**Background**

Many workstations and small servers have free PCIe slots but no bay for a 2.5-inch U.3 solid-state drive. Their owners need an adapter card that holds one such drive inside the computer and connects it to the slot. It is a low-priced accessory, sold without a drive, so cost matters a great deal. We expect to sell 20,000 a year.

**Goals**

- Run the drive at PCIe 4.0 speed on four lanes, in an x4, x8 or x16 slot.
- Pass 25 W to the drive at 12 V and leave it open to the computer's own airflow, with the air warming by 15 K at most.
- Let the owner fit or change the drive with the computer off, using one cross screwdriver.
- Survive plugging forces up to 60 N without harm to the electrical joints.
- Offer a two-pin connection, 2.54 mm pitch, for an activity lamp on the computer's case.

**Constraints**

- Drive: 69.85 x 100.45 mm, 5 to 15 mm thick, up to 200 g, with an SFF-8639 plug. Its underside has four M3 holes on 61.72 x 76.6 mm, the first pair 14 mm from the plug end, with at least 2.5 mm of thread.
- Slot: standard PCIe x4 card edge, 1.57 mm thick. The key's centre lies 59.05 ± 0.25 mm from the bracket's outer face. The card must not enter an older PCI slot.
- Chassis: standard full-height bracket, 120.02 x 18.42 mm, 0.86 mm thick.
- Room, drive included: 14.47 mm above the component side and 2.67 mm below the solder side, at a slot pitch of 20.32 mm.
- Length: at most 167.65 mm from the bracket's outer face.
- Height: board and drive stay below the seat of the bracket's flange, which is 104.86 mm above the tips of the card edge.
- Mass: at most 75 g without the drive.
- Use: indoors, 0 to 60 °C.

## Design

**What the drive and the slot ask for**

1. **Three loads set the card.** The drive weighs 2 N and may hang from the card for years. Plugging it in pushes with up to 60 N along the board, 3.5 mm above it. The supply current is 25 W / 12 V = 2.1 A. Most of the rest is a matter of fitting between two standards in one slot's room.

**Where the drive lies**

2. **The drive lies flat, lengthwise on the board.** Stood across the card, it would start above the slot, 12.75 mm over the tips, and reach 12.75 + 100.45 = 113.2 mm. The limit is 104.86 mm. Lengthwise, its upper edge is at 95.8 mm.

3. **The plug faces the bracket.** The drive slides toward the bracket, and its far end stays open at the end of the board. Turned round, it would have to be lowered between the bracket and the receptacle, with free board left for the slide. The plug end sits 50.1 mm from the board's edge at the bracket. The 152 mm board then ends 153.9 mm from the bracket's outer face and supports the drive's full length.

4. **The board itself is the drive's seat.** A 0.86 mm steel tray of the drive's size weighs 69.85 x 100.45 x 0.86 mm x 7.85 g/cm³ = 47 g. It would free only 14 g of laminate, so a 62 g card becomes 95 g against a limit of 75 g. The board has to be there anyway.

5. **The receptacle is soldered to the board, with no cable and no signal chip.** A cable adds two connectors and an assembly step to a cheap product. No finger is more than 90 mm in a straight line from any receptacle tail, so I wire the lanes directly and prove the link by test.

**Plugging in and the strain on the solder**

6. **A bought SFF-8639 receptacle with its own anchors.** It has 68 contacts, two 1.5 mm pegs in 1.6 mm holes, and two forked brass hold-downs soldered into the board. The push tips the housing back over its heel, 3.9 mm behind the forks: 60 N x 3.5 mm / 3.9 mm = 54 N of pull. The four prongs, each 0.4 x 0.3 mm, see 54 / 0.48 = 112 MPa. The push along the board also bends the prongs, which stand free for 2.2 mm. Alone they would see 15 N x 1.1 mm / 0.008 mm³ = 2,060 MPa, far past any brass. So they give way, and the contact tails share the slip until the pegs stop it at 0.05 mm.

7. **Slots, not round holes, for the drive screws.** The drive bottoms in the receptacle first and is then clamped. A round 3.4 mm hole leaves an M3 screw 0.2 mm each way, and any larger error would pull on the solder. Slots of 6 x 3.4 mm give 1.5 mm each way lengthwise.

8. **M3 x 4 screws from below.** Through 1.57 mm of board, 2.43 mm enters the drive, which offers 2.5 mm. A 5 mm screw would go 3.43 mm deep. The 2.4 mm heads stay within the 2.67 mm allowed on that side.

**The board**

9. **Four-layer FR4 in a low-loss grade, 1.57 mm thick.** Fast pairs run on the outer layers over ground. The three 12 V contacts of the receptacle carry 3 x 1.5 = 4.5 A, against 2.1 A needed.

10. **A window of 54.5 x 41 mm under the drive.** It bares about a third of the drive's underside to the air and lies between the four slots. Its corners have a 0.5 mm radius for the router.

11. **The lower edge does three jobs.** The x4 edge is 34.3 mm wide and bevelled. Beside it an 8 mm tab blocks older PCI slots. At the bracket end a foot reaches down to carry the lower bracket screw. If the slot alone held the drive, the edge would bend at the key with 2 N x 52.5 mm = 105 Nmm. Over 32.4 mm of width that is 6 x 105 / (32.4 x 1.57²) = 8 MPa, which is small for glass laminate.

**Joining the board to the bracket**

12. **A steel bracket with two tapped tabs.** The tabs lie against the solder side, 56.5 mm apart. The 0.86 mm sheet holds under two M3 threads, so each hole is extruded into a collar 0.7 mm high. That gives 1.56 mm, or three threads, without loose nuts.

13. **Close holes and small screw heads.** The board's 3.18 mm holes leave 0.09 mm each way on M3, out of the key's 0.25 mm. A 3.4 mm hole would use 0.2 mm. The bracket's folded lip ends 2.8 mm from the screw axes, so a 5.0 mm head passes with 0.3 mm to spare and a standard 5.6 mm head would touch.

14. **Vents over the bracket's face.** Its 78 holes of 2 mm open 245 mm². Webs of 0.9 mm, just over the sheet's thickness, suit piercing.

**Making, at 20,000 a year**

- Board: etched, laminated, drilled, plated and masked, with hard gold on the fingers, then routed and bevelled. All surface-mounted parts sit on one side, for one reflow.
- Bracket: DC01 steel in a progressive die, which pierces, extrudes, taps and bends in one run; then nickel plated. The volume repays the die.
- Bought complete: receptacle, right-angle two-pin lamp header, chip parts, two small-head M3 x 4 screws with a locking patch, four ISO 7045 M3 x 4 drive screws.

**Assembly**

1. Print solder paste, also over the two fork holes. Place the chip parts.
2. Press the receptacle down until its barbs catch; reflow tails and forks together.
3. Insert and solder the lamp header.
4. Set the bracket's tabs against the solder side and drive two screws from the component side.
5. Test for shorts, then for a four-lane link with a drive.
6. Pack with the four drive screws.

**Check against the brief**

- PCIe 4.0 on four lanes: to be tested.
- 25 W at 12 V: met at the receptacle's contacts, 4.5 A against 2.1 A. The copper's warming is to be tested.
- Cooling: to be tested. A 15 K rise takes 25 / (1.2 x 1005 x 15) = 1.4 l/s. All of it through the bracket's 278 mm² of holes would need 5 m/s, so most must pass round the card.
- Drive change with one screwdriver: **missed.** One driver serves the four drive screws, but the card must leave the slot first, and the chassis's own screw may need another size of driver. Before release the drive screws must change to ones that take the same driver as the usual chassis screw; whether that recess fits a 2.4 mm head has to be tried, and the model doesn't have such screws yet. The four screws are not captive and can be dropped.
- 60 N plugging force: not shown; 112 MPa from tipping in the forks, and the push along the board bends them past yield. Before release the pegs must fit without slack, or another stop must take the push, and the joints are then to be tested. The hold-downs enter the housing from below, so their press fit must hold the same 54 N.
- Lamp connection: met for the two pins at 2.54 mm; the lamp's signal is to be tested. On upright pins a common plug, 14 mm long, would reach 16.5 mm above the board, past the 14.47 mm allowed. The header is therefore a right-angle one, and the plug lies along the board, pointing to its upper edge and ending 2.7 mm inside it. The receptacle and the bracket screws are over 10 mm away, and the chip parts, which aren't in the model yet, must be laid out clear of the plug.
- Drive fit: met for the hole pattern. The screw tip has only 0.07 mm nominally before the end of the shortest thread, and ISO 7045 lets the screw be 0.24 mm longer. A closer length must be ordered, and board thickness and screw length need checking on receipt.
- Drive of 200 g: 8 MPa of bending in the card edge if the slot alone holds it, and some twist, since the drive's middle lies 38 mm to the side of the edge's; the sag is to be tested.
- Card edge: met, x4 and 1.57 mm thick; by the standard, x8 and x16 slots take it too.
- Key position: 59.05 mm nominal, with 0.09 mm of screw play; to be measured on first parts.
- Kept out of PCI slots: blocking tab provided, to be tested.
- Bracket: met, to the standard's outline and thickness, 120.02 x 18.42 x 0.86 mm.
- Room below the board: met at nominal sizes only, 2.43 mm of 2.67 mm at the deepest screw. A bracket screw 0.24 mm too long uses up the rest, so these need a closer length too.
- Room above: met without a drive, 5.4 mm at the receptacle. **Missed with a 15 mm drive, by 0.53 mm.** A drive flat on the board cannot sit lower. A neighbour that uses its full 2.67 mm still clears it by 20.32 - 15 - 1.57 - 2.67 = 1.08 mm. Question to the buyer, to be answered before release: is the 0.53 mm acceptable, or should the card be sold for drives up to 14.47 mm only?
- Length: met, 153.9 mm of 167.65 mm.
- Height: met, 95.8 mm.
- Mass: met by estimate, 62 g. Laminate is 32 g, bracket 15 g, connectors and screws 6 g, and the rest copper, solder and chip parts.
- 0 to 60 °C: to be tested.
- Cost: not costed.

design.py (build123d, millimetres) builds the pieces and their assembly, and ends with product, the parts list, where each made piece names the folder of its shop programs. Its other words: bodies: what moves as one, the first standing still; joins: how the copies of a body hold; order: each copy with the way it comes from, and how far; stands: false if it is held, hung or bolted down; mounted: what a wall, door or bench holds; beside: lies by the product; carries: the load of its use; yearly: how many are made in a year; spec: the ratings, loads, sizes and flows of such a product; tools: tool points with their payload.

FILE: design.py
"""Passive adapter card for one 2.5-inch U.3 drive in a PCIe x4 slot."""
from math import atan2, cos, degrees, radians, sin, tan

from build123d import *


# Bracket, PCIe full height: x from the flange's seat, y from the outer face, z from the flange's low edge
SHEET, BEND_R, BEND_K = 0.86, 0.45, 0.38
BRACKET_L, BRACKET_W, BRACKET_TOP = 120.02, 18.42, 21.59
NECK_LOW_X, NECK_TOP_X = 2.92, 3.94
TONGUE_X, TONGUE_W, TIP_L, TIP_ANGLE = 112.75, 10.19, 5.07, 5
FLANGE_W, FLANGE_L = 19.05, 11.43
NOTCH_W, NOTCH_OUT = 4.42, 5.08  # takes the chassis screw
GAP_Z, GAP_W, GAP_L, GAP_R = 9.15, 3.05, 4.19, 0.3  # between the two earthing ears
EAR_L, EAR_SLANT, EAR_ANGLE = 3.81, 35, 14
LIP_FROM, LIP_TO, LIP_DEPTH, LIP_R = 6, 99.8, 2.5, 1
TAB_X, TAB_W, TAB_HOLE_Y, TAB_Z, TAB_RELIEF = (40.5, 97), 7, 5.3, 4.44, 1
TAB_L, COLLAR_H, THREAD = 8.8, 0.7, 3  # extruded collars, as high as the hole's metal gives, with three rolled M3 threads
CORNER_R, FLARE_R, EDGE_R = 1.91, 1.27, 0.5
VENT_D, VENT_PITCH, VENT_Z = 2, 2.9, 12.6
FIVE, FOUR = (-2, -1, 0, 1, 2), (-1.5, -0.5, 0.5, 1.5)
PORT_D, PORT_X, PILOT_D, PILOT_X = 3.6, (62, 77), 4, 110
VENT_ROWS = {(40, 46, 52, 66, 81, 87): FIVE, (43, 49, 55, 69.5, 84, 90, 96, 102): FOUR,
             (58, 73): (-2, 2), PORT_X: (-1.5, 1.5), (93, 99): FIVE[1:]}  # the rows of the columns at each x
VENTS = [(x, VENT_Z + row * VENT_PITCH) for xs, rows in VENT_ROWS.items() for x in xs for row in rows]
BRACKET_LOW, BRACKET_MID = BRACKET_TOP - BRACKET_W, BRACKET_TOP - BRACKET_W / 2
LIP_ROOT, TAB_ROOT, TIP_ROOT = BRACKET_TOP - SHEET - BEND_R, TAB_Z + BEND_R, BRACKET_L - TIP_L
SHOULDER_X, EAR_W = TONGUE_X - (BRACKET_W - TONGUE_W) / 2, EAR_L * tan(radians(EAR_SLANT))

# Corners (x, z, radius) on the two long edges of the bracket's face
LOW_NECK = [(NECK_LOW_X, 0, EDGE_R), (NECK_LOW_X + BRACKET_LOW, BRACKET_LOW, EDGE_R)]
TOP_NECK = [(NECK_TOP_X, FLANGE_W, EDGE_R), (LIP_FROM, LIP_ROOT)]
LIP_RELIEF = [(LIP_TO, LIP_ROOT), (LIP_TO + 1.4, LIP_ROOT - 0.8, LIP_R), (LIP_TO + 2.3, BRACKET_TOP, EDGE_R)]
LOW_SHOULDER, TOP_SHOULDER = ([(SHOULDER_X, BRACKET_MID + side * BRACKET_W / 2, FLARE_R),
                               (TONGUE_X, BRACKET_MID + side * TONGUE_W / 2, EDGE_R),
                               (TIP_ROOT, BRACKET_MID + side * TONGUE_W / 2)] for side in (-1, 1))

# Board, PCIe card x4: x from the bracket end, y from the fingers' tips, z from the solder side
BOARD_L, BOARD_W, BOARD_T = 152, 83, 1.57
BOARD_GAP, SEAT_TO_TIPS = 1.9, 104.86  # from the bracket's outer face and from the flange's seat
BODY_Y, FOOT_Y, FOOT_L, ROUTER_R = 12.75, 4.5, 14.3, 0.5
KEY_X, KEY_W, KEY_DEPTH = 57.15, 1.9, 8.4
FINGERS_FROM, FINGERS_TO, FINGER_CHAMFER = KEY_X - 12.15, KEY_X + 22.15, 0.5
BEVEL_DEPTH, BEVEL_ANGLE = 1.3, 20
BLOCK_W, BLOCK_GAP = 8, 3.65  # tab that keeps the card out of a PCI slot
SCREW_HOLE = 3.18  # the PCIe size, close enough on the screws to locate the key
SCREW_AT = [(TAB_HOLE_Y - BOARD_GAP, SEAT_TO_TIPS - x) for x in TAB_X]

# Seat of a 2.5-inch drive, SFF-8201
DRIVE_X, DRIVE_Y, DRIVE_W = 50.1, 60.9, 69.85  # middle of its plug end, and its width
DRIVE_HOLE_X, DRIVE_HOLES, DRIVE_SLOT = 14, (76.6, 61.72), (6, 3.4)
SLOT_AT = [(DRIVE_X + DRIVE_HOLE_X + x, DRIVE_Y + side * DRIVE_HOLES[1] / 2) for x in (0, DRIVE_HOLES[0]) for side in (-1, 1)]
WINDOW_X, WINDOW = 77.5, (54.5, 41)

# Receptacle, SFF-8639: x from the drive's plug end, y along the rows, z from the board
SOCKET_AT = (DRIVE_X, DRIVE_Y + 4.8)
SHELL_BACK, SHELL_FRONT, SHELL_W, SHELL_LOW, SHELL_TOP, COMB_L = -2.3, 4.8, 36, 1.6, 5.4, 0.6
MOUTH_Z, MOUTH_W, MOUTH_H, MOUTH_LEAD = 3.5, 33.8, 1.45, 0.3  # for a tongue of 33.4 x 1.23
RECESS_Y, RECESS_W, RECESS_H = -5.08, 5.1, 1.02  # for the plug's key of 4.85 x 2.25
POST_W, POST_END, POST_POINT, POST_EDGE = 2, 6.5, 0.85, 0.3
END_BACK, END_FRONT, END_Y, END_H = -6.4, -0.7, 23.4, 3.9
STANDOFF = 0.5  # end blocks and hold-down plates stand clear of the board and its solder paste
NICK_Y, NICK_L, NICK_W = 17.2, 0.9, 0.5  # a pit in each cheek's top, behind the shell
CHEEK_Y, RIB_W, HEEL_X, HEEL_H, POCKET_X, STEP_H = 16.6, 1.2, -8.3, 1.5, -5, 2.6
PEG_X, PEG_Y, PEG_D, PEG_HOLE, PEG_L, PEG_LEAD = -4.4, 18.8, 1.5, 1.6, 1.2, 0.25
HOLD_Y, HOLD_T, HOLD_L, HOLD_H, NICHE_W, NICHE_L = 22, 0.3, 3.4, 3.2, 1.6, 0.6
LEG_X, LEG_W, LEG_L, LEG_ROOT, LEG_SLIT, LEG_HOLE = -4.4, 1.1, 2.5, 2.2, 0.3, 1.2  # the hold-down's forked leg
BARB_W, BARB_FROM, BARB_AT, LEG_TIP = 1.35, 1.2, 1.9, 0.8  # its barbs spring out under the board and draw the housing down
CONTACT_W, CONTACT_T, FINE_PITCH, WIDE_PITCH = 0.4, 0.2, 0.8, 1.27
UPPER_Y, UPPER_TAIL = [(n - 19.5) * FINE_PITCH for n in range(40)], (-8.5, -6.7, -4.6)  # toe, heel and knee
LOWER_Y, LOWER_TAIL = [(n - 12.5) * WIDE_PITCH for n in (*range(7), *range(11, 26))], (-5.1, -3.6, -2.8)
KEYED_Y = [RECESS_Y + (n - 2.5) * FINE_PITCH for n in range(6)]
BEAM_ROOT, BEAM_CROWN, BEAM_X, BEAM_END = 1.3, 0.5, 3, 4  # heights from the mouth's middle, and places
ROWS = [(UPPER_Y, UPPER_TAIL, MOUTH_Z, 1), (LOWER_Y, LOWER_TAIL, MOUTH_Z, -1), (KEYED_Y, LOWER_TAIL, MOUTH_Z - RECESS_H, -1)]

# 2.54 pin header for an outside LED, and the empty jumper place
HEADER_AT, JUMPER_AT = (17, 75), (82.6, 20.2)  # a plug of 14 on the header ends within the board
PIN_PITCH, PIN_SIDE, PIN_OUT, PIN_HOLE = 2.54, 0.64, 6, 1
PIN_TAIL, PIN_GRIP, PIN_BEND = 3, 0.03, 1.5  # below the board's top, tight in the bar, and from the holes to the bar

# M3 pan head screws: ISO 7045 for the drive, and a small head that passes the bracket's lip
DRIVE_HEAD, SMALL_HEAD = (5.6, 2.4, 3.2), (5, 2, 2.9)  # across, high, and across the cross recess
DRIVE_SCREW_L, THREAD_PITCH, POINT, CROSS_W = 4, 0.5, 0.35, 0.7  # under 2.5 of full thread passes the board, which a drive's bottom holes take
BRACKET_SCREW_L = 4
SPARES_AT, SPARES_APART = (75, -45), 14

ON_BASE = (Align.CENTER, Align.CENTER, Align.MIN)


def outline(corners):
    """A face from corners (x, y) or (x, y, radius)."""
    with BuildSketch() as shape:
        with BuildLine():
            Polyline([c[:2] for c in corners], close=True)
        make_face()
        for x, y, radius in (c for c in corners if len(c) == 3):
            fillet(shape.vertices().sort_by_distance((x, y, 0))[0], radius)
    return shape.sketch


def board_outline():
    block = FINGERS_FROM - BLOCK_GAP
    with BuildSketch() as shape:
        add(outline([(0, FOOT_Y), (FOOT_L, FOOT_Y), (FOOT_L, BODY_Y, ROUTER_R), (block - BLOCK_W, BODY_Y, ROUTER_R),
                     (block - BLOCK_W, FOOT_Y), (FINGERS_FROM, FOOT_Y), (FINGERS_FROM, 0), (FINGERS_TO, 0),
                     (FINGERS_TO, BODY_Y, ROUTER_R), (BOARD_L, BODY_Y), (BOARD_L, BODY_Y + BOARD_W), (0, BODY_Y + BOARD_W)]))
        for x, width, depth in ((KEY_X, KEY_W, KEY_DEPTH), (block + BLOCK_GAP / 2, BLOCK_GAP, BODY_Y)):
            with Locations((x, 0)):
                SlotOverall(2 * depth, width, rotation=90, mode=Mode.SUBTRACT)
        chamfer(shape.vertices().group_by(Axis.Y)[0], FINGER_CHAMFER)
        with Locations((WINDOW_X + WINDOW[0] / 2, DRIVE_Y)):
            RectangleRounded(*WINDOW, ROUTER_R, mode=Mode.SUBTRACT)
        with Locations(*SLOT_AT):
            SlotOverall(*DRIVE_SLOT, mode=Mode.SUBTRACT)
    return shape.sketch


def make_board():
    rise = BEVEL_DEPTH * tan(radians(BEVEL_ANGLE))
    with BuildPart() as board:
        extrude(board_outline(), BOARD_T)
        with BuildSketch(Plane.YZ):
            Polygon((0, 0), (BEVEL_DEPTH, 0), (0, rise), align=None)
            Polygon((0, BOARD_T), (0, BOARD_T - rise), (BEVEL_DEPTH, BOARD_T), align=None)
        extrude(amount=FINGERS_TO, mode=Mode.SUBTRACT)
        with Locations(*SCREW_AT):
            Hole(SCREW_HOLE / 2)
        for at, pins in ((HEADER_AT, 2), (JUMPER_AT, 3)):
            with Locations(at), GridLocations(PIN_PITCH, 0, pins, 1):
                Hole(PIN_HOLE / 2)
        for x, y, d in ((PEG_X, PEG_Y, PEG_HOLE), (LEG_X, HOLD_Y, LEG_HOLE)):
            with Locations(SOCKET_AT), Locations((x, y), (x, -y)):
                Hole(d / 2)
    return board.part


def allowance(angle):
    """Flat length of a bend."""
    return radians(angle) * (BEND_R + BEND_K * SHEET)


def after_bend(angle):
    """Inner face of a leg. At a bend's root x runs along the bend, y on into the leg, and z the way it folds."""
    return Pos(Z=BEND_R) * Rot(X=angle) * Pos(Z=-BEND_R)


def bent(leg, span, angle):
    """A bend that reaches over span, with its leg."""
    with BuildPart() as fold:
        with BuildSketch(Plane.XZ), Locations((span[0], -SHEET)):
            Rectangle(span[1] - span[0], SHEET, align=Align.MIN)
        revolve(axis=Axis((0, 0, BEND_R), (1, 0, 0)), revolution_arc=angle)
        with BuildSketch(Plane(after_bend(angle)).offset(-SHEET)):
            add(leg)
        extrude(amount=SHEET)
    return fold.part


def plain_fold(width, length, radius, angle):
    half = width / 2
    return bent(outline([(-half, 0), (half, 0), (half, length, radius), (-half, length, radius)]), (-half, half), angle)


def bracket_tab():
    with BuildPart() as tab:
        add(plain_fold(TAB_W, TAB_L - SHEET - BEND_R, FLARE_R, 90))
        with Locations(after_bend(90) * Pos(0, TAB_HOLE_Y - SHEET - BEND_R, -SHEET - COLLAR_H)):
            Cylinder((THREAD + SHEET) / 2, COLLAR_H, align=ON_BASE)
            Hole(THREAD / 2)
    return tab.part


def bracket_flange():
    end, slant = FLANGE_L - BEND_R, radians(EAR_SLANT)
    low, high = GAP_Z - GAP_W / 2, GAP_Z + GAP_W / 2
    with BuildSketch() as leg:
        add(outline([(0, 0), (FLANGE_W, 0), (FLANGE_W, end, CORNER_R), (high + EAR_W, end), (high, end - EAR_L), (high, end - GAP_L, GAP_R),
                     (low, end - GAP_L, GAP_R), (low, end - EAR_L), (low - EAR_W, end), (0, end, CORNER_R)]))
        with Locations((0, NOTCH_OUT - BEND_R)):
            SlotOverall(2 * BRACKET_LOW + NOTCH_W, NOTCH_W, mode=Mode.SUBTRACT)
        fillet(leg.vertices().group_by(Axis.X)[0].sort_by(Axis.Y)[1:3], EDGE_R)
    # An ear is the gap's corner, bent down to bite into the chassis
    zone, foot = allowance(EAR_ANGLE), EAR_L / cos(slant)
    span = (zone / tan(slant), foot - zone * tan(slant))
    corner = outline([(span[0], 0), (span[1], 0), (EAR_L * cos(slant), EAR_L * sin(slant) - zone)])
    ear = after_bend(90) * Pos(high, end - EAR_L) * Rot(Z=90 - EAR_SLANT) * bent(corner, span, EAR_ANGLE)
    with BuildPart() as flange:
        add(bent(leg.sketch, (0, FLANGE_W), 90))
        add([ear, ear.mirror(Plane.YZ.offset(GAP_Z))])
    return flange.part


def make_bracket():
    half = TAB_W / 2 + TAB_RELIEF
    tab_gaps = [c for x in TAB_X for c in ((x - half, BRACKET_LOW, FLARE_R), (x - half, TAB_ROOT),
                                           (x + half, TAB_ROOT), (x + half, BRACKET_LOW, FLARE_R))]
    folds = [(Plane((BEND_R, 0, 0), (0, 0, 1), (0, -1, 0)), bracket_flange()),
             (Plane((TIP_ROOT, 0, BRACKET_MID), (0, 0, -1), (0, -1, 0)), plain_fold(TONGUE_W, TIP_L - allowance(TIP_ANGLE), CORNER_R, TIP_ANGLE)),
             (Plane(((LIP_FROM + LIP_TO) / 2, SHEET, LIP_ROOT), (-1, 0, 0), (0, 1, 0)), plain_fold(LIP_TO - LIP_FROM, LIP_DEPTH - SHEET - BEND_R, LIP_R, 90)),
             *[(Plane((x, SHEET, TAB_ROOT), (1, 0, 0), (0, 1, 0)), bracket_tab()) for x in TAB_X]]
    with BuildPart() as bracket:
        with BuildSketch(Plane.XZ):
            add(outline([(BEND_R, 0), *LOW_NECK, *tab_gaps, *LOW_SHOULDER, *TOP_SHOULDER[::-1], *LIP_RELIEF[::-1],
                         *TOP_NECK[::-1], (BEND_R, FLANGE_W)]))
            with Locations(*[(x, TAB_ROOT) for x in TAB_X]), GridLocations(TAB_W + TAB_RELIEF, 0, 2, 1):
                Circle(TAB_RELIEF / 2, mode=Mode.SUBTRACT)
            for d, places in ((VENT_D, VENTS), (PORT_D, [(x, VENT_Z) for x in PORT_X]), (PILOT_D, [(PILOT_X, BRACKET_MID)])):
                with Locations(*places):
                    Circle(d / 2, mode=Mode.SUBTRACT)
        extrude(amount=-SHEET)
        add([root.location * fold for root, fold in folds])
    return bracket.part


def make_contacts():
    """Three rows of spring beams, each with a tail that slopes down to its pad."""
    with BuildPart() as contacts:
        for places, (toe, heel, knee), middle, side in ROWS:
            root, crown = middle + side * BEAM_ROOT, middle + side * BEAM_CROWN
            with BuildPart(mode=Mode.PRIVATE) as contact:
                with BuildSketch(Plane.XZ):
                    with BuildLine():
                        FilletPolyline((toe, CONTACT_T / 2), (heel, CONTACT_T / 2), (knee, root), (0, root), (BEAM_X, crown),
                                       (BEAM_END, (root + crown) / 2), radius=2 * CONTACT_T)
                    trace(line_width=CONTACT_T)
                extrude(amount=CONTACT_W / 2, both=True)
            with Locations(*[(0, y) for y in places]):
                add(contact.part)
    return contacts.part


def make_hold_down():
    """A plate with two barbed prongs, which spring from high inside it."""
    prong = [(LEG_SLIT, LEG_ROOT), (LEG_SLIT, -LEG_L), (LEG_TIP, -LEG_L), (BARB_W, -BARB_AT), (LEG_W, -BARB_FROM), (LEG_W, LEG_ROOT)]
    with BuildPart() as plate:
        with BuildSketch(Plane.XZ):
            with Locations((END_BACK, STANDOFF)):
                Rectangle(HOLD_L, HOLD_H - STANDOFF, align=Align.MIN)
            with Locations((LEG_X, 0)):
                Rectangle(LEG_W + 2 * LEG_SLIT, 2 * LEG_ROOT, mode=Mode.SUBTRACT)
            for side in (-1, 1):
                Polygon(*[(LEG_X + side * across / 2, z) for across, z in prong[::side]], align=None)
        extrude(amount=HOLD_T / 2, both=True)
    return plate.part


def make_housing():
    side, outer = SHELL_W / 2, SHELL_W / 2 + POST_W
    with BuildPart() as housing:
        # One end: guide post, end block, and the cheek with its heel and rib beside the tails
        with BuildSketch(Plane.XZ.offset(-side)), Locations((END_FRONT, SHELL_LOW)):
            Rectangle(POST_END - END_FRONT, END_H - SHELL_LOW, align=Align.MIN)
        extrude(amount=-POST_W)
        chamfer(housing.faces().sort_by(Axis.X)[-1].edges(), POST_POINT)
        chamfer(housing.edges().filter_by(Axis.X).group_by(Axis.Y)[-1], POST_EDGE)
        with Locations((END_BACK, side, 0)):
            Box(END_FRONT - END_BACK, END_Y - side, END_H, align=Align.MIN)
        with Locations((END_BACK, outer, 0)):
            Box(END_FRONT - END_BACK, END_Y - outer, STANDOFF, align=Align.MIN, mode=Mode.SUBTRACT)
        with Locations((END_BACK, outer - RIB_W, HEEL_H)):
            Box(POCKET_X - END_BACK, POST_W - RIB_W, END_H, align=(Align.MIN, Align.MAX, Align.MIN), mode=Mode.SUBTRACT)
        with BuildSketch(Plane.XZ.offset(-CHEEK_Y)):
            Polygon((HEEL_X, 0), (SHELL_BACK, 0), (SHELL_BACK, END_H), (POCKET_X, END_H), (END_BACK, STEP_H), (END_BACK, HEEL_H),
                    (HEEL_X, HEEL_H), align=None)
        extrude(amount=CHEEK_Y - side)
        with Locations((HEEL_X, CHEEK_Y, 0)):
            Box(END_BACK - HEEL_X, outer - CHEEK_Y, HEEL_H, align=Align.MIN)
        with BuildSketch(Plane.XZ.offset(-outer)):
            Polygon((HEEL_X, HEEL_H), (END_BACK, HEEL_H), (END_BACK, END_H), align=None)
        extrude(amount=RIB_W)
        with Locations((PEG_X, PEG_Y, -PEG_L)):
            Cylinder(PEG_D / 2, PEG_L, align=ON_BASE)
        chamfer(housing.edges().group_by(Axis.Z)[0], PEG_LEAD)
        with Locations((END_BACK + HOLD_L / 2, HOLD_Y)):
            Box(HOLD_L, HOLD_T, HOLD_H, align=ON_BASE, mode=Mode.SUBTRACT)
        with Locations((END_BACK, HOLD_Y)):
            Box(2 * NICHE_L, NICHE_W, HOLD_H, align=ON_BASE, mode=Mode.SUBTRACT)
        with Locations((SHELL_BACK - NICK_L / 2, NICK_Y, STEP_H)):
            Box(NICK_L, NICK_W, END_H, align=ON_BASE, mode=Mode.SUBTRACT)
        mirror(about=Plane.XZ)
        # Shell, with the mouth and its key recess
        with BuildSketch(Plane.YZ.offset(SHELL_BACK)):
            with Locations((0, (SHELL_LOW + SHELL_TOP) / 2)):
                Rectangle(SHELL_W, SHELL_TOP - SHELL_LOW)
            with Locations((RECESS_Y, SHELL_LOW - RECESS_H / 2)):
                Rectangle(RECESS_W + 2 * RECESS_H, RECESS_H)
        extrude(amount=SHELL_FRONT - SHELL_BACK)
        with BuildSketch(Plane.YZ):
            with Locations((0, MOUTH_Z)):
                Rectangle(MOUTH_W, MOUTH_H)
            with Locations((RECESS_Y, MOUTH_Z - RECESS_H)):
                Rectangle(RECESS_W, MOUTH_H)
        extrude(amount=SHELL_FRONT, mode=Mode.SUBTRACT)
        front = housing.faces().filter_by(Axis.X).filter_by_position(Axis.X, SHELL_FRONT - 0.1, SHELL_FRONT + 0.1)[0]
        chamfer(front.inner_wires()[0].edges(), MOUTH_LEAD)
        # A channel for each contact; the upper ones open in a comb at the back
        for places, _, middle, way in ROWS:
            seat, back, end = middle + way * (BEAM_ROOT - CONTACT_T / 2), middle + way * (BEAM_ROOT + CONTACT_T / 2), BEAM_END + CONTACT_T
            with BuildPart(mode=Mode.PRIVATE) as channel:
                with BuildSketch(Plane.XZ):
                    add(outline([(SHELL_BACK, seat), (-COMB_L, seat), (0, middle), (end, middle), (end, back), (SHELL_BACK, back)]))
                extrude(amount=CONTACT_W / 2, both=True)
            with Locations(*[(0, y) for y in places]):
                add(channel.part, mode=Mode.SUBTRACT)
        with Locations(*[(SHELL_BACK, y, MOUTH_Z + BEAM_ROOT) for y in UPPER_Y]):
            Box(2 * COMB_L, CONTACT_W, SHELL_TOP, align=ON_BASE, mode=Mode.SUBTRACT)
    return housing.part


def make_header_pins():
    """Two pins, bent to lie along the board."""
    half, middle, end = PIN_SIDE / 2, PIN_PITCH / 2, PIN_BEND + PIN_PITCH + PIN_OUT
    with BuildPart() as pins:
        with BuildSketch(Plane.YZ.offset(PIN_PITCH / 2)):
            add(outline([(-half, -PIN_TAIL), (half, -PIN_TAIL), (half, middle - half, half), (end, middle - half),
                         (end, middle + half), (-half, middle + half, 3 * half)]))
        extrude(amount=half, both=True)
        chamfer(pins.edges().group_by(Axis.Y)[-1], PIN_SIDE / 4)
        mirror(about=Plane.YZ)
    return pins.part

def make_header_bar():
    with BuildPart() as bar:
        with BuildSketch(Plane.XZ.offset(-PIN_BEND)), Locations((0, PIN_PITCH / 2)):
            Rectangle(2 * PIN_PITCH, PIN_PITCH)
            with GridLocations(PIN_PITCH, PIN_PITCH, 3, 2):
                Rectangle(PIN_PITCH / 4, PIN_PITCH / 4, rotation=45, mode=Mode.SUBTRACT)
            with GridLocations(PIN_PITCH, 0, 2, 1):
                Rectangle(PIN_SIDE - PIN_GRIP, PIN_SIDE - PIN_GRIP, mode=Mode.SUBTRACT)
        extrude(amount=-PIN_PITCH)
    return bar.part

def pan_screw(length, across, high, cross):
    rim, floor = 0.4 * high, 0.3 * high
    with BuildPart() as screw:
        with BuildSketch(Plane.XZ):
            with BuildLine():
                Polyline((cross / 2, high), (0, high), (0, -length), (THREAD / 2 - POINT, -length), (THREAD / 2, POINT - length),
                         (THREAD / 2, 0), (across / 2, 0), (across / 2, rim))
                TangentArc((across / 2, rim), (cross / 2, high), tangent=(0, 1))
            make_face()
        revolve(axis=Axis.Z)
        for plane in (Plane.XZ, Plane.YZ):
            with BuildSketch(plane):
                Polygon((-cross / 2, high), (-CROSS_W / 2, floor), (CROSS_W / 2, floor), (cross / 2, high), align=None)
            extrude(amount=CROSS_W / 2, both=True, mode=Mode.SUBTRACT)
    return screw.part


def make_bracket_screw():
    return pan_screw(BRACKET_SCREW_L, *SMALL_HEAD)


def make_drive_screw():
    return pan_screw(DRIVE_SCREW_L, *DRIVE_HEAD)


if __name__ == "__main__":
    card = Location((SEAT_TO_TIPS, BOARD_GAP, TAB_Z), (0, 0, 90))
    socket, header = card * Pos(*SOCKET_AT, BOARD_T), card * Pos(*HEADER_AT, BOARD_T)
    lean = atan2((DRIVE_HEAD[0] - THREAD) / 2, DRIVE_SCREW_L - POINT)
    lying = Pos(Z=DRIVE_HEAD[0] / 2 * cos(lean)) * Rot(Z=90) * Rot(X=90 - degrees(lean))
    hold_down, bracket_screw, drive_screw = make_hold_down(), make_bracket_screw(), make_drive_screw()
    assembly = Compound(children=[
        Location() * make_bracket(),  # Bracket-1
        card * make_board(),  # Board-1
        socket * make_housing(),  # Receptacle housing-1
        socket * make_contacts(),  # Receptacle contacts-1
        *[socket * Pos(Y=y) * hold_down for y in (-HOLD_Y, HOLD_Y)],  # Receptacle hold-down
        header * make_header_bar(),  # Header bar-1
        header * make_header_pins(),  # Header pins-1
        *[card * Pos(*at, BOARD_T) * bracket_screw for at in SCREW_AT],  # Bracket screw
        *[Pos(*SPARES_AT) * at * lying * drive_screw for at in GridLocations(SPARES_APART, SPARES_APART, 2, 2)],  # Drive screw
    ])

RECEPTACLE = "SFF-8639 receptacle, 68 contacts, right angle, surface mount, 1.5 A a contact"
HEADER = "right-angle LED header, 2 square pins at 2.54, 3 A"
SPARES = [f"Drive screw-{n}" for n in (1, 2, 3, 4)]
product = {
    "name": "U.3 SSD to PCIe x4 adapter card",
    "yearly": 20000,
    "pieces": {
        "Bracket": {"folder": "bracket", "material": "steel DC01", "finish": "nickel",
                    "threads": [{"male": False, "d": THREAD, "pitch": THREAD_PITCH, "from": [x, TAB_HOLE_Y, TAB_Z],
                                 "to": [x, TAB_HOLE_Y, TAB_Z - SHEET - COLLAR_H]} for x in TAB_X]},
        "Board": {"folder": "board", "material": "FR4", "finish": "#d4142a plastic"},  # low-loss laminate under red mask, gold fingers
        "Receptacle housing": {"bought": RECEPTACLE, "material": "LCP, glass-filled, V0", "finish": "black plastic", "grams": 1.9},
        "Receptacle contacts": {"bought": RECEPTACLE, "material": "phosphor bronze", "finish": "tin", "grams": 0.7},  # tin tails, gold tips
        "Receptacle hold-down": {"bought": RECEPTACLE, "material": "brass", "finish": "brass", "grams": 0.026},
        "Header bar": {"bought": HEADER, "material": "PA6-GF30 V0", "finish": "black plastic", "grams": 0.04},
        "Header pins": {"bought": HEADER, "material": "brass", "finish": "gold", "grams": 0.1},
        "Bracket screw": {"bought": f"pan head screw M{THREAD}x{BRACKET_SCREW_L}, small head, cross recess, locking patch", "material": "steel", "finish": "nickel", "grams": 0.4,
                          "threads": [{"male": True, "d": THREAD, "pitch": THREAD_PITCH, "from": [0, 0, 0], "to": [0, 0, -BRACKET_SCREW_L]}]},
        "Drive screw": {"bought": f"ISO7045 M{THREAD}x{DRIVE_SCREW_L}", "material": "steel", "finish": "nickel"},
    },
    "bodies": {"card": ["Bracket-1", "Board-1"]},
    "joins": [[copy, "Board-1", "solder"] for copy in ("Receptacle contacts-1", "Receptacle hold-down-1", "Receptacle hold-down-2", "Header pins-1")]
             + [["Header pins-1", "Header bar-1", "press"]],
    "order": [  # the chip parts come on the board, and are reflowed with the receptacle's tails and its legs (pin in paste)
        {"put": ["Board-1"]},
        {"put": ["Receptacle housing-1", "Receptacle contacts-1", "Receptacle hold-down-1", "Receptacle hold-down-2"], "from": [0, 0, 1], "travel": 10},
        {"put": ["Header bar-1", "Header pins-1"], "from": [0, 0, 1], "travel": 10},
        {"put": ["Bracket-1"], "from": [0, -1, 0], "travel": 20},
        {"put": ["Bracket screw-1", "Bracket screw-2"], "from": [0, 0, 1], "travel": 25},
        {"put": SPARES, "from": [0, 0, 1], "travel": 10},
    ],
    "stands": False,
    "mounted": ["Bracket-1"],  # the host's slot also holds the board by its fingers
    "beside": SPARES,
    "carries": [{"on": ["Board-1"], "newtons": 2}],  # a drive of 200 g, which hangs on the four slots
    "spec": {
        "mates": [["Board-1", "PCIe card"], ["Bracket-1", "PCIe bracket"],
                  ["Receptacle housing-1", "SFF-8639"], ["Board-1", "drive 2.5 bay"]],  # an open seat to SFF-8201, without walls
        "loads": [{"on": "Receptacle housing-1", "newtons": 60, "way": [0, -1, 0]}],  # plugging the drive in
        "swap": {"pull": [-1, 0, 0], "grip": "Bracket-1", "tools": True},  # host off, its screw undone, a second hand on the board
        "air": {"in": [0, 1, 0], "watts": 25, "rise": 15},  # the drive's heat; most of the host's air passes round the card
        "volts": 12, "watts": 25, "grams": 62,  # the watts pass on to the drive, and 3.3 V feeds the small loads
    },
}
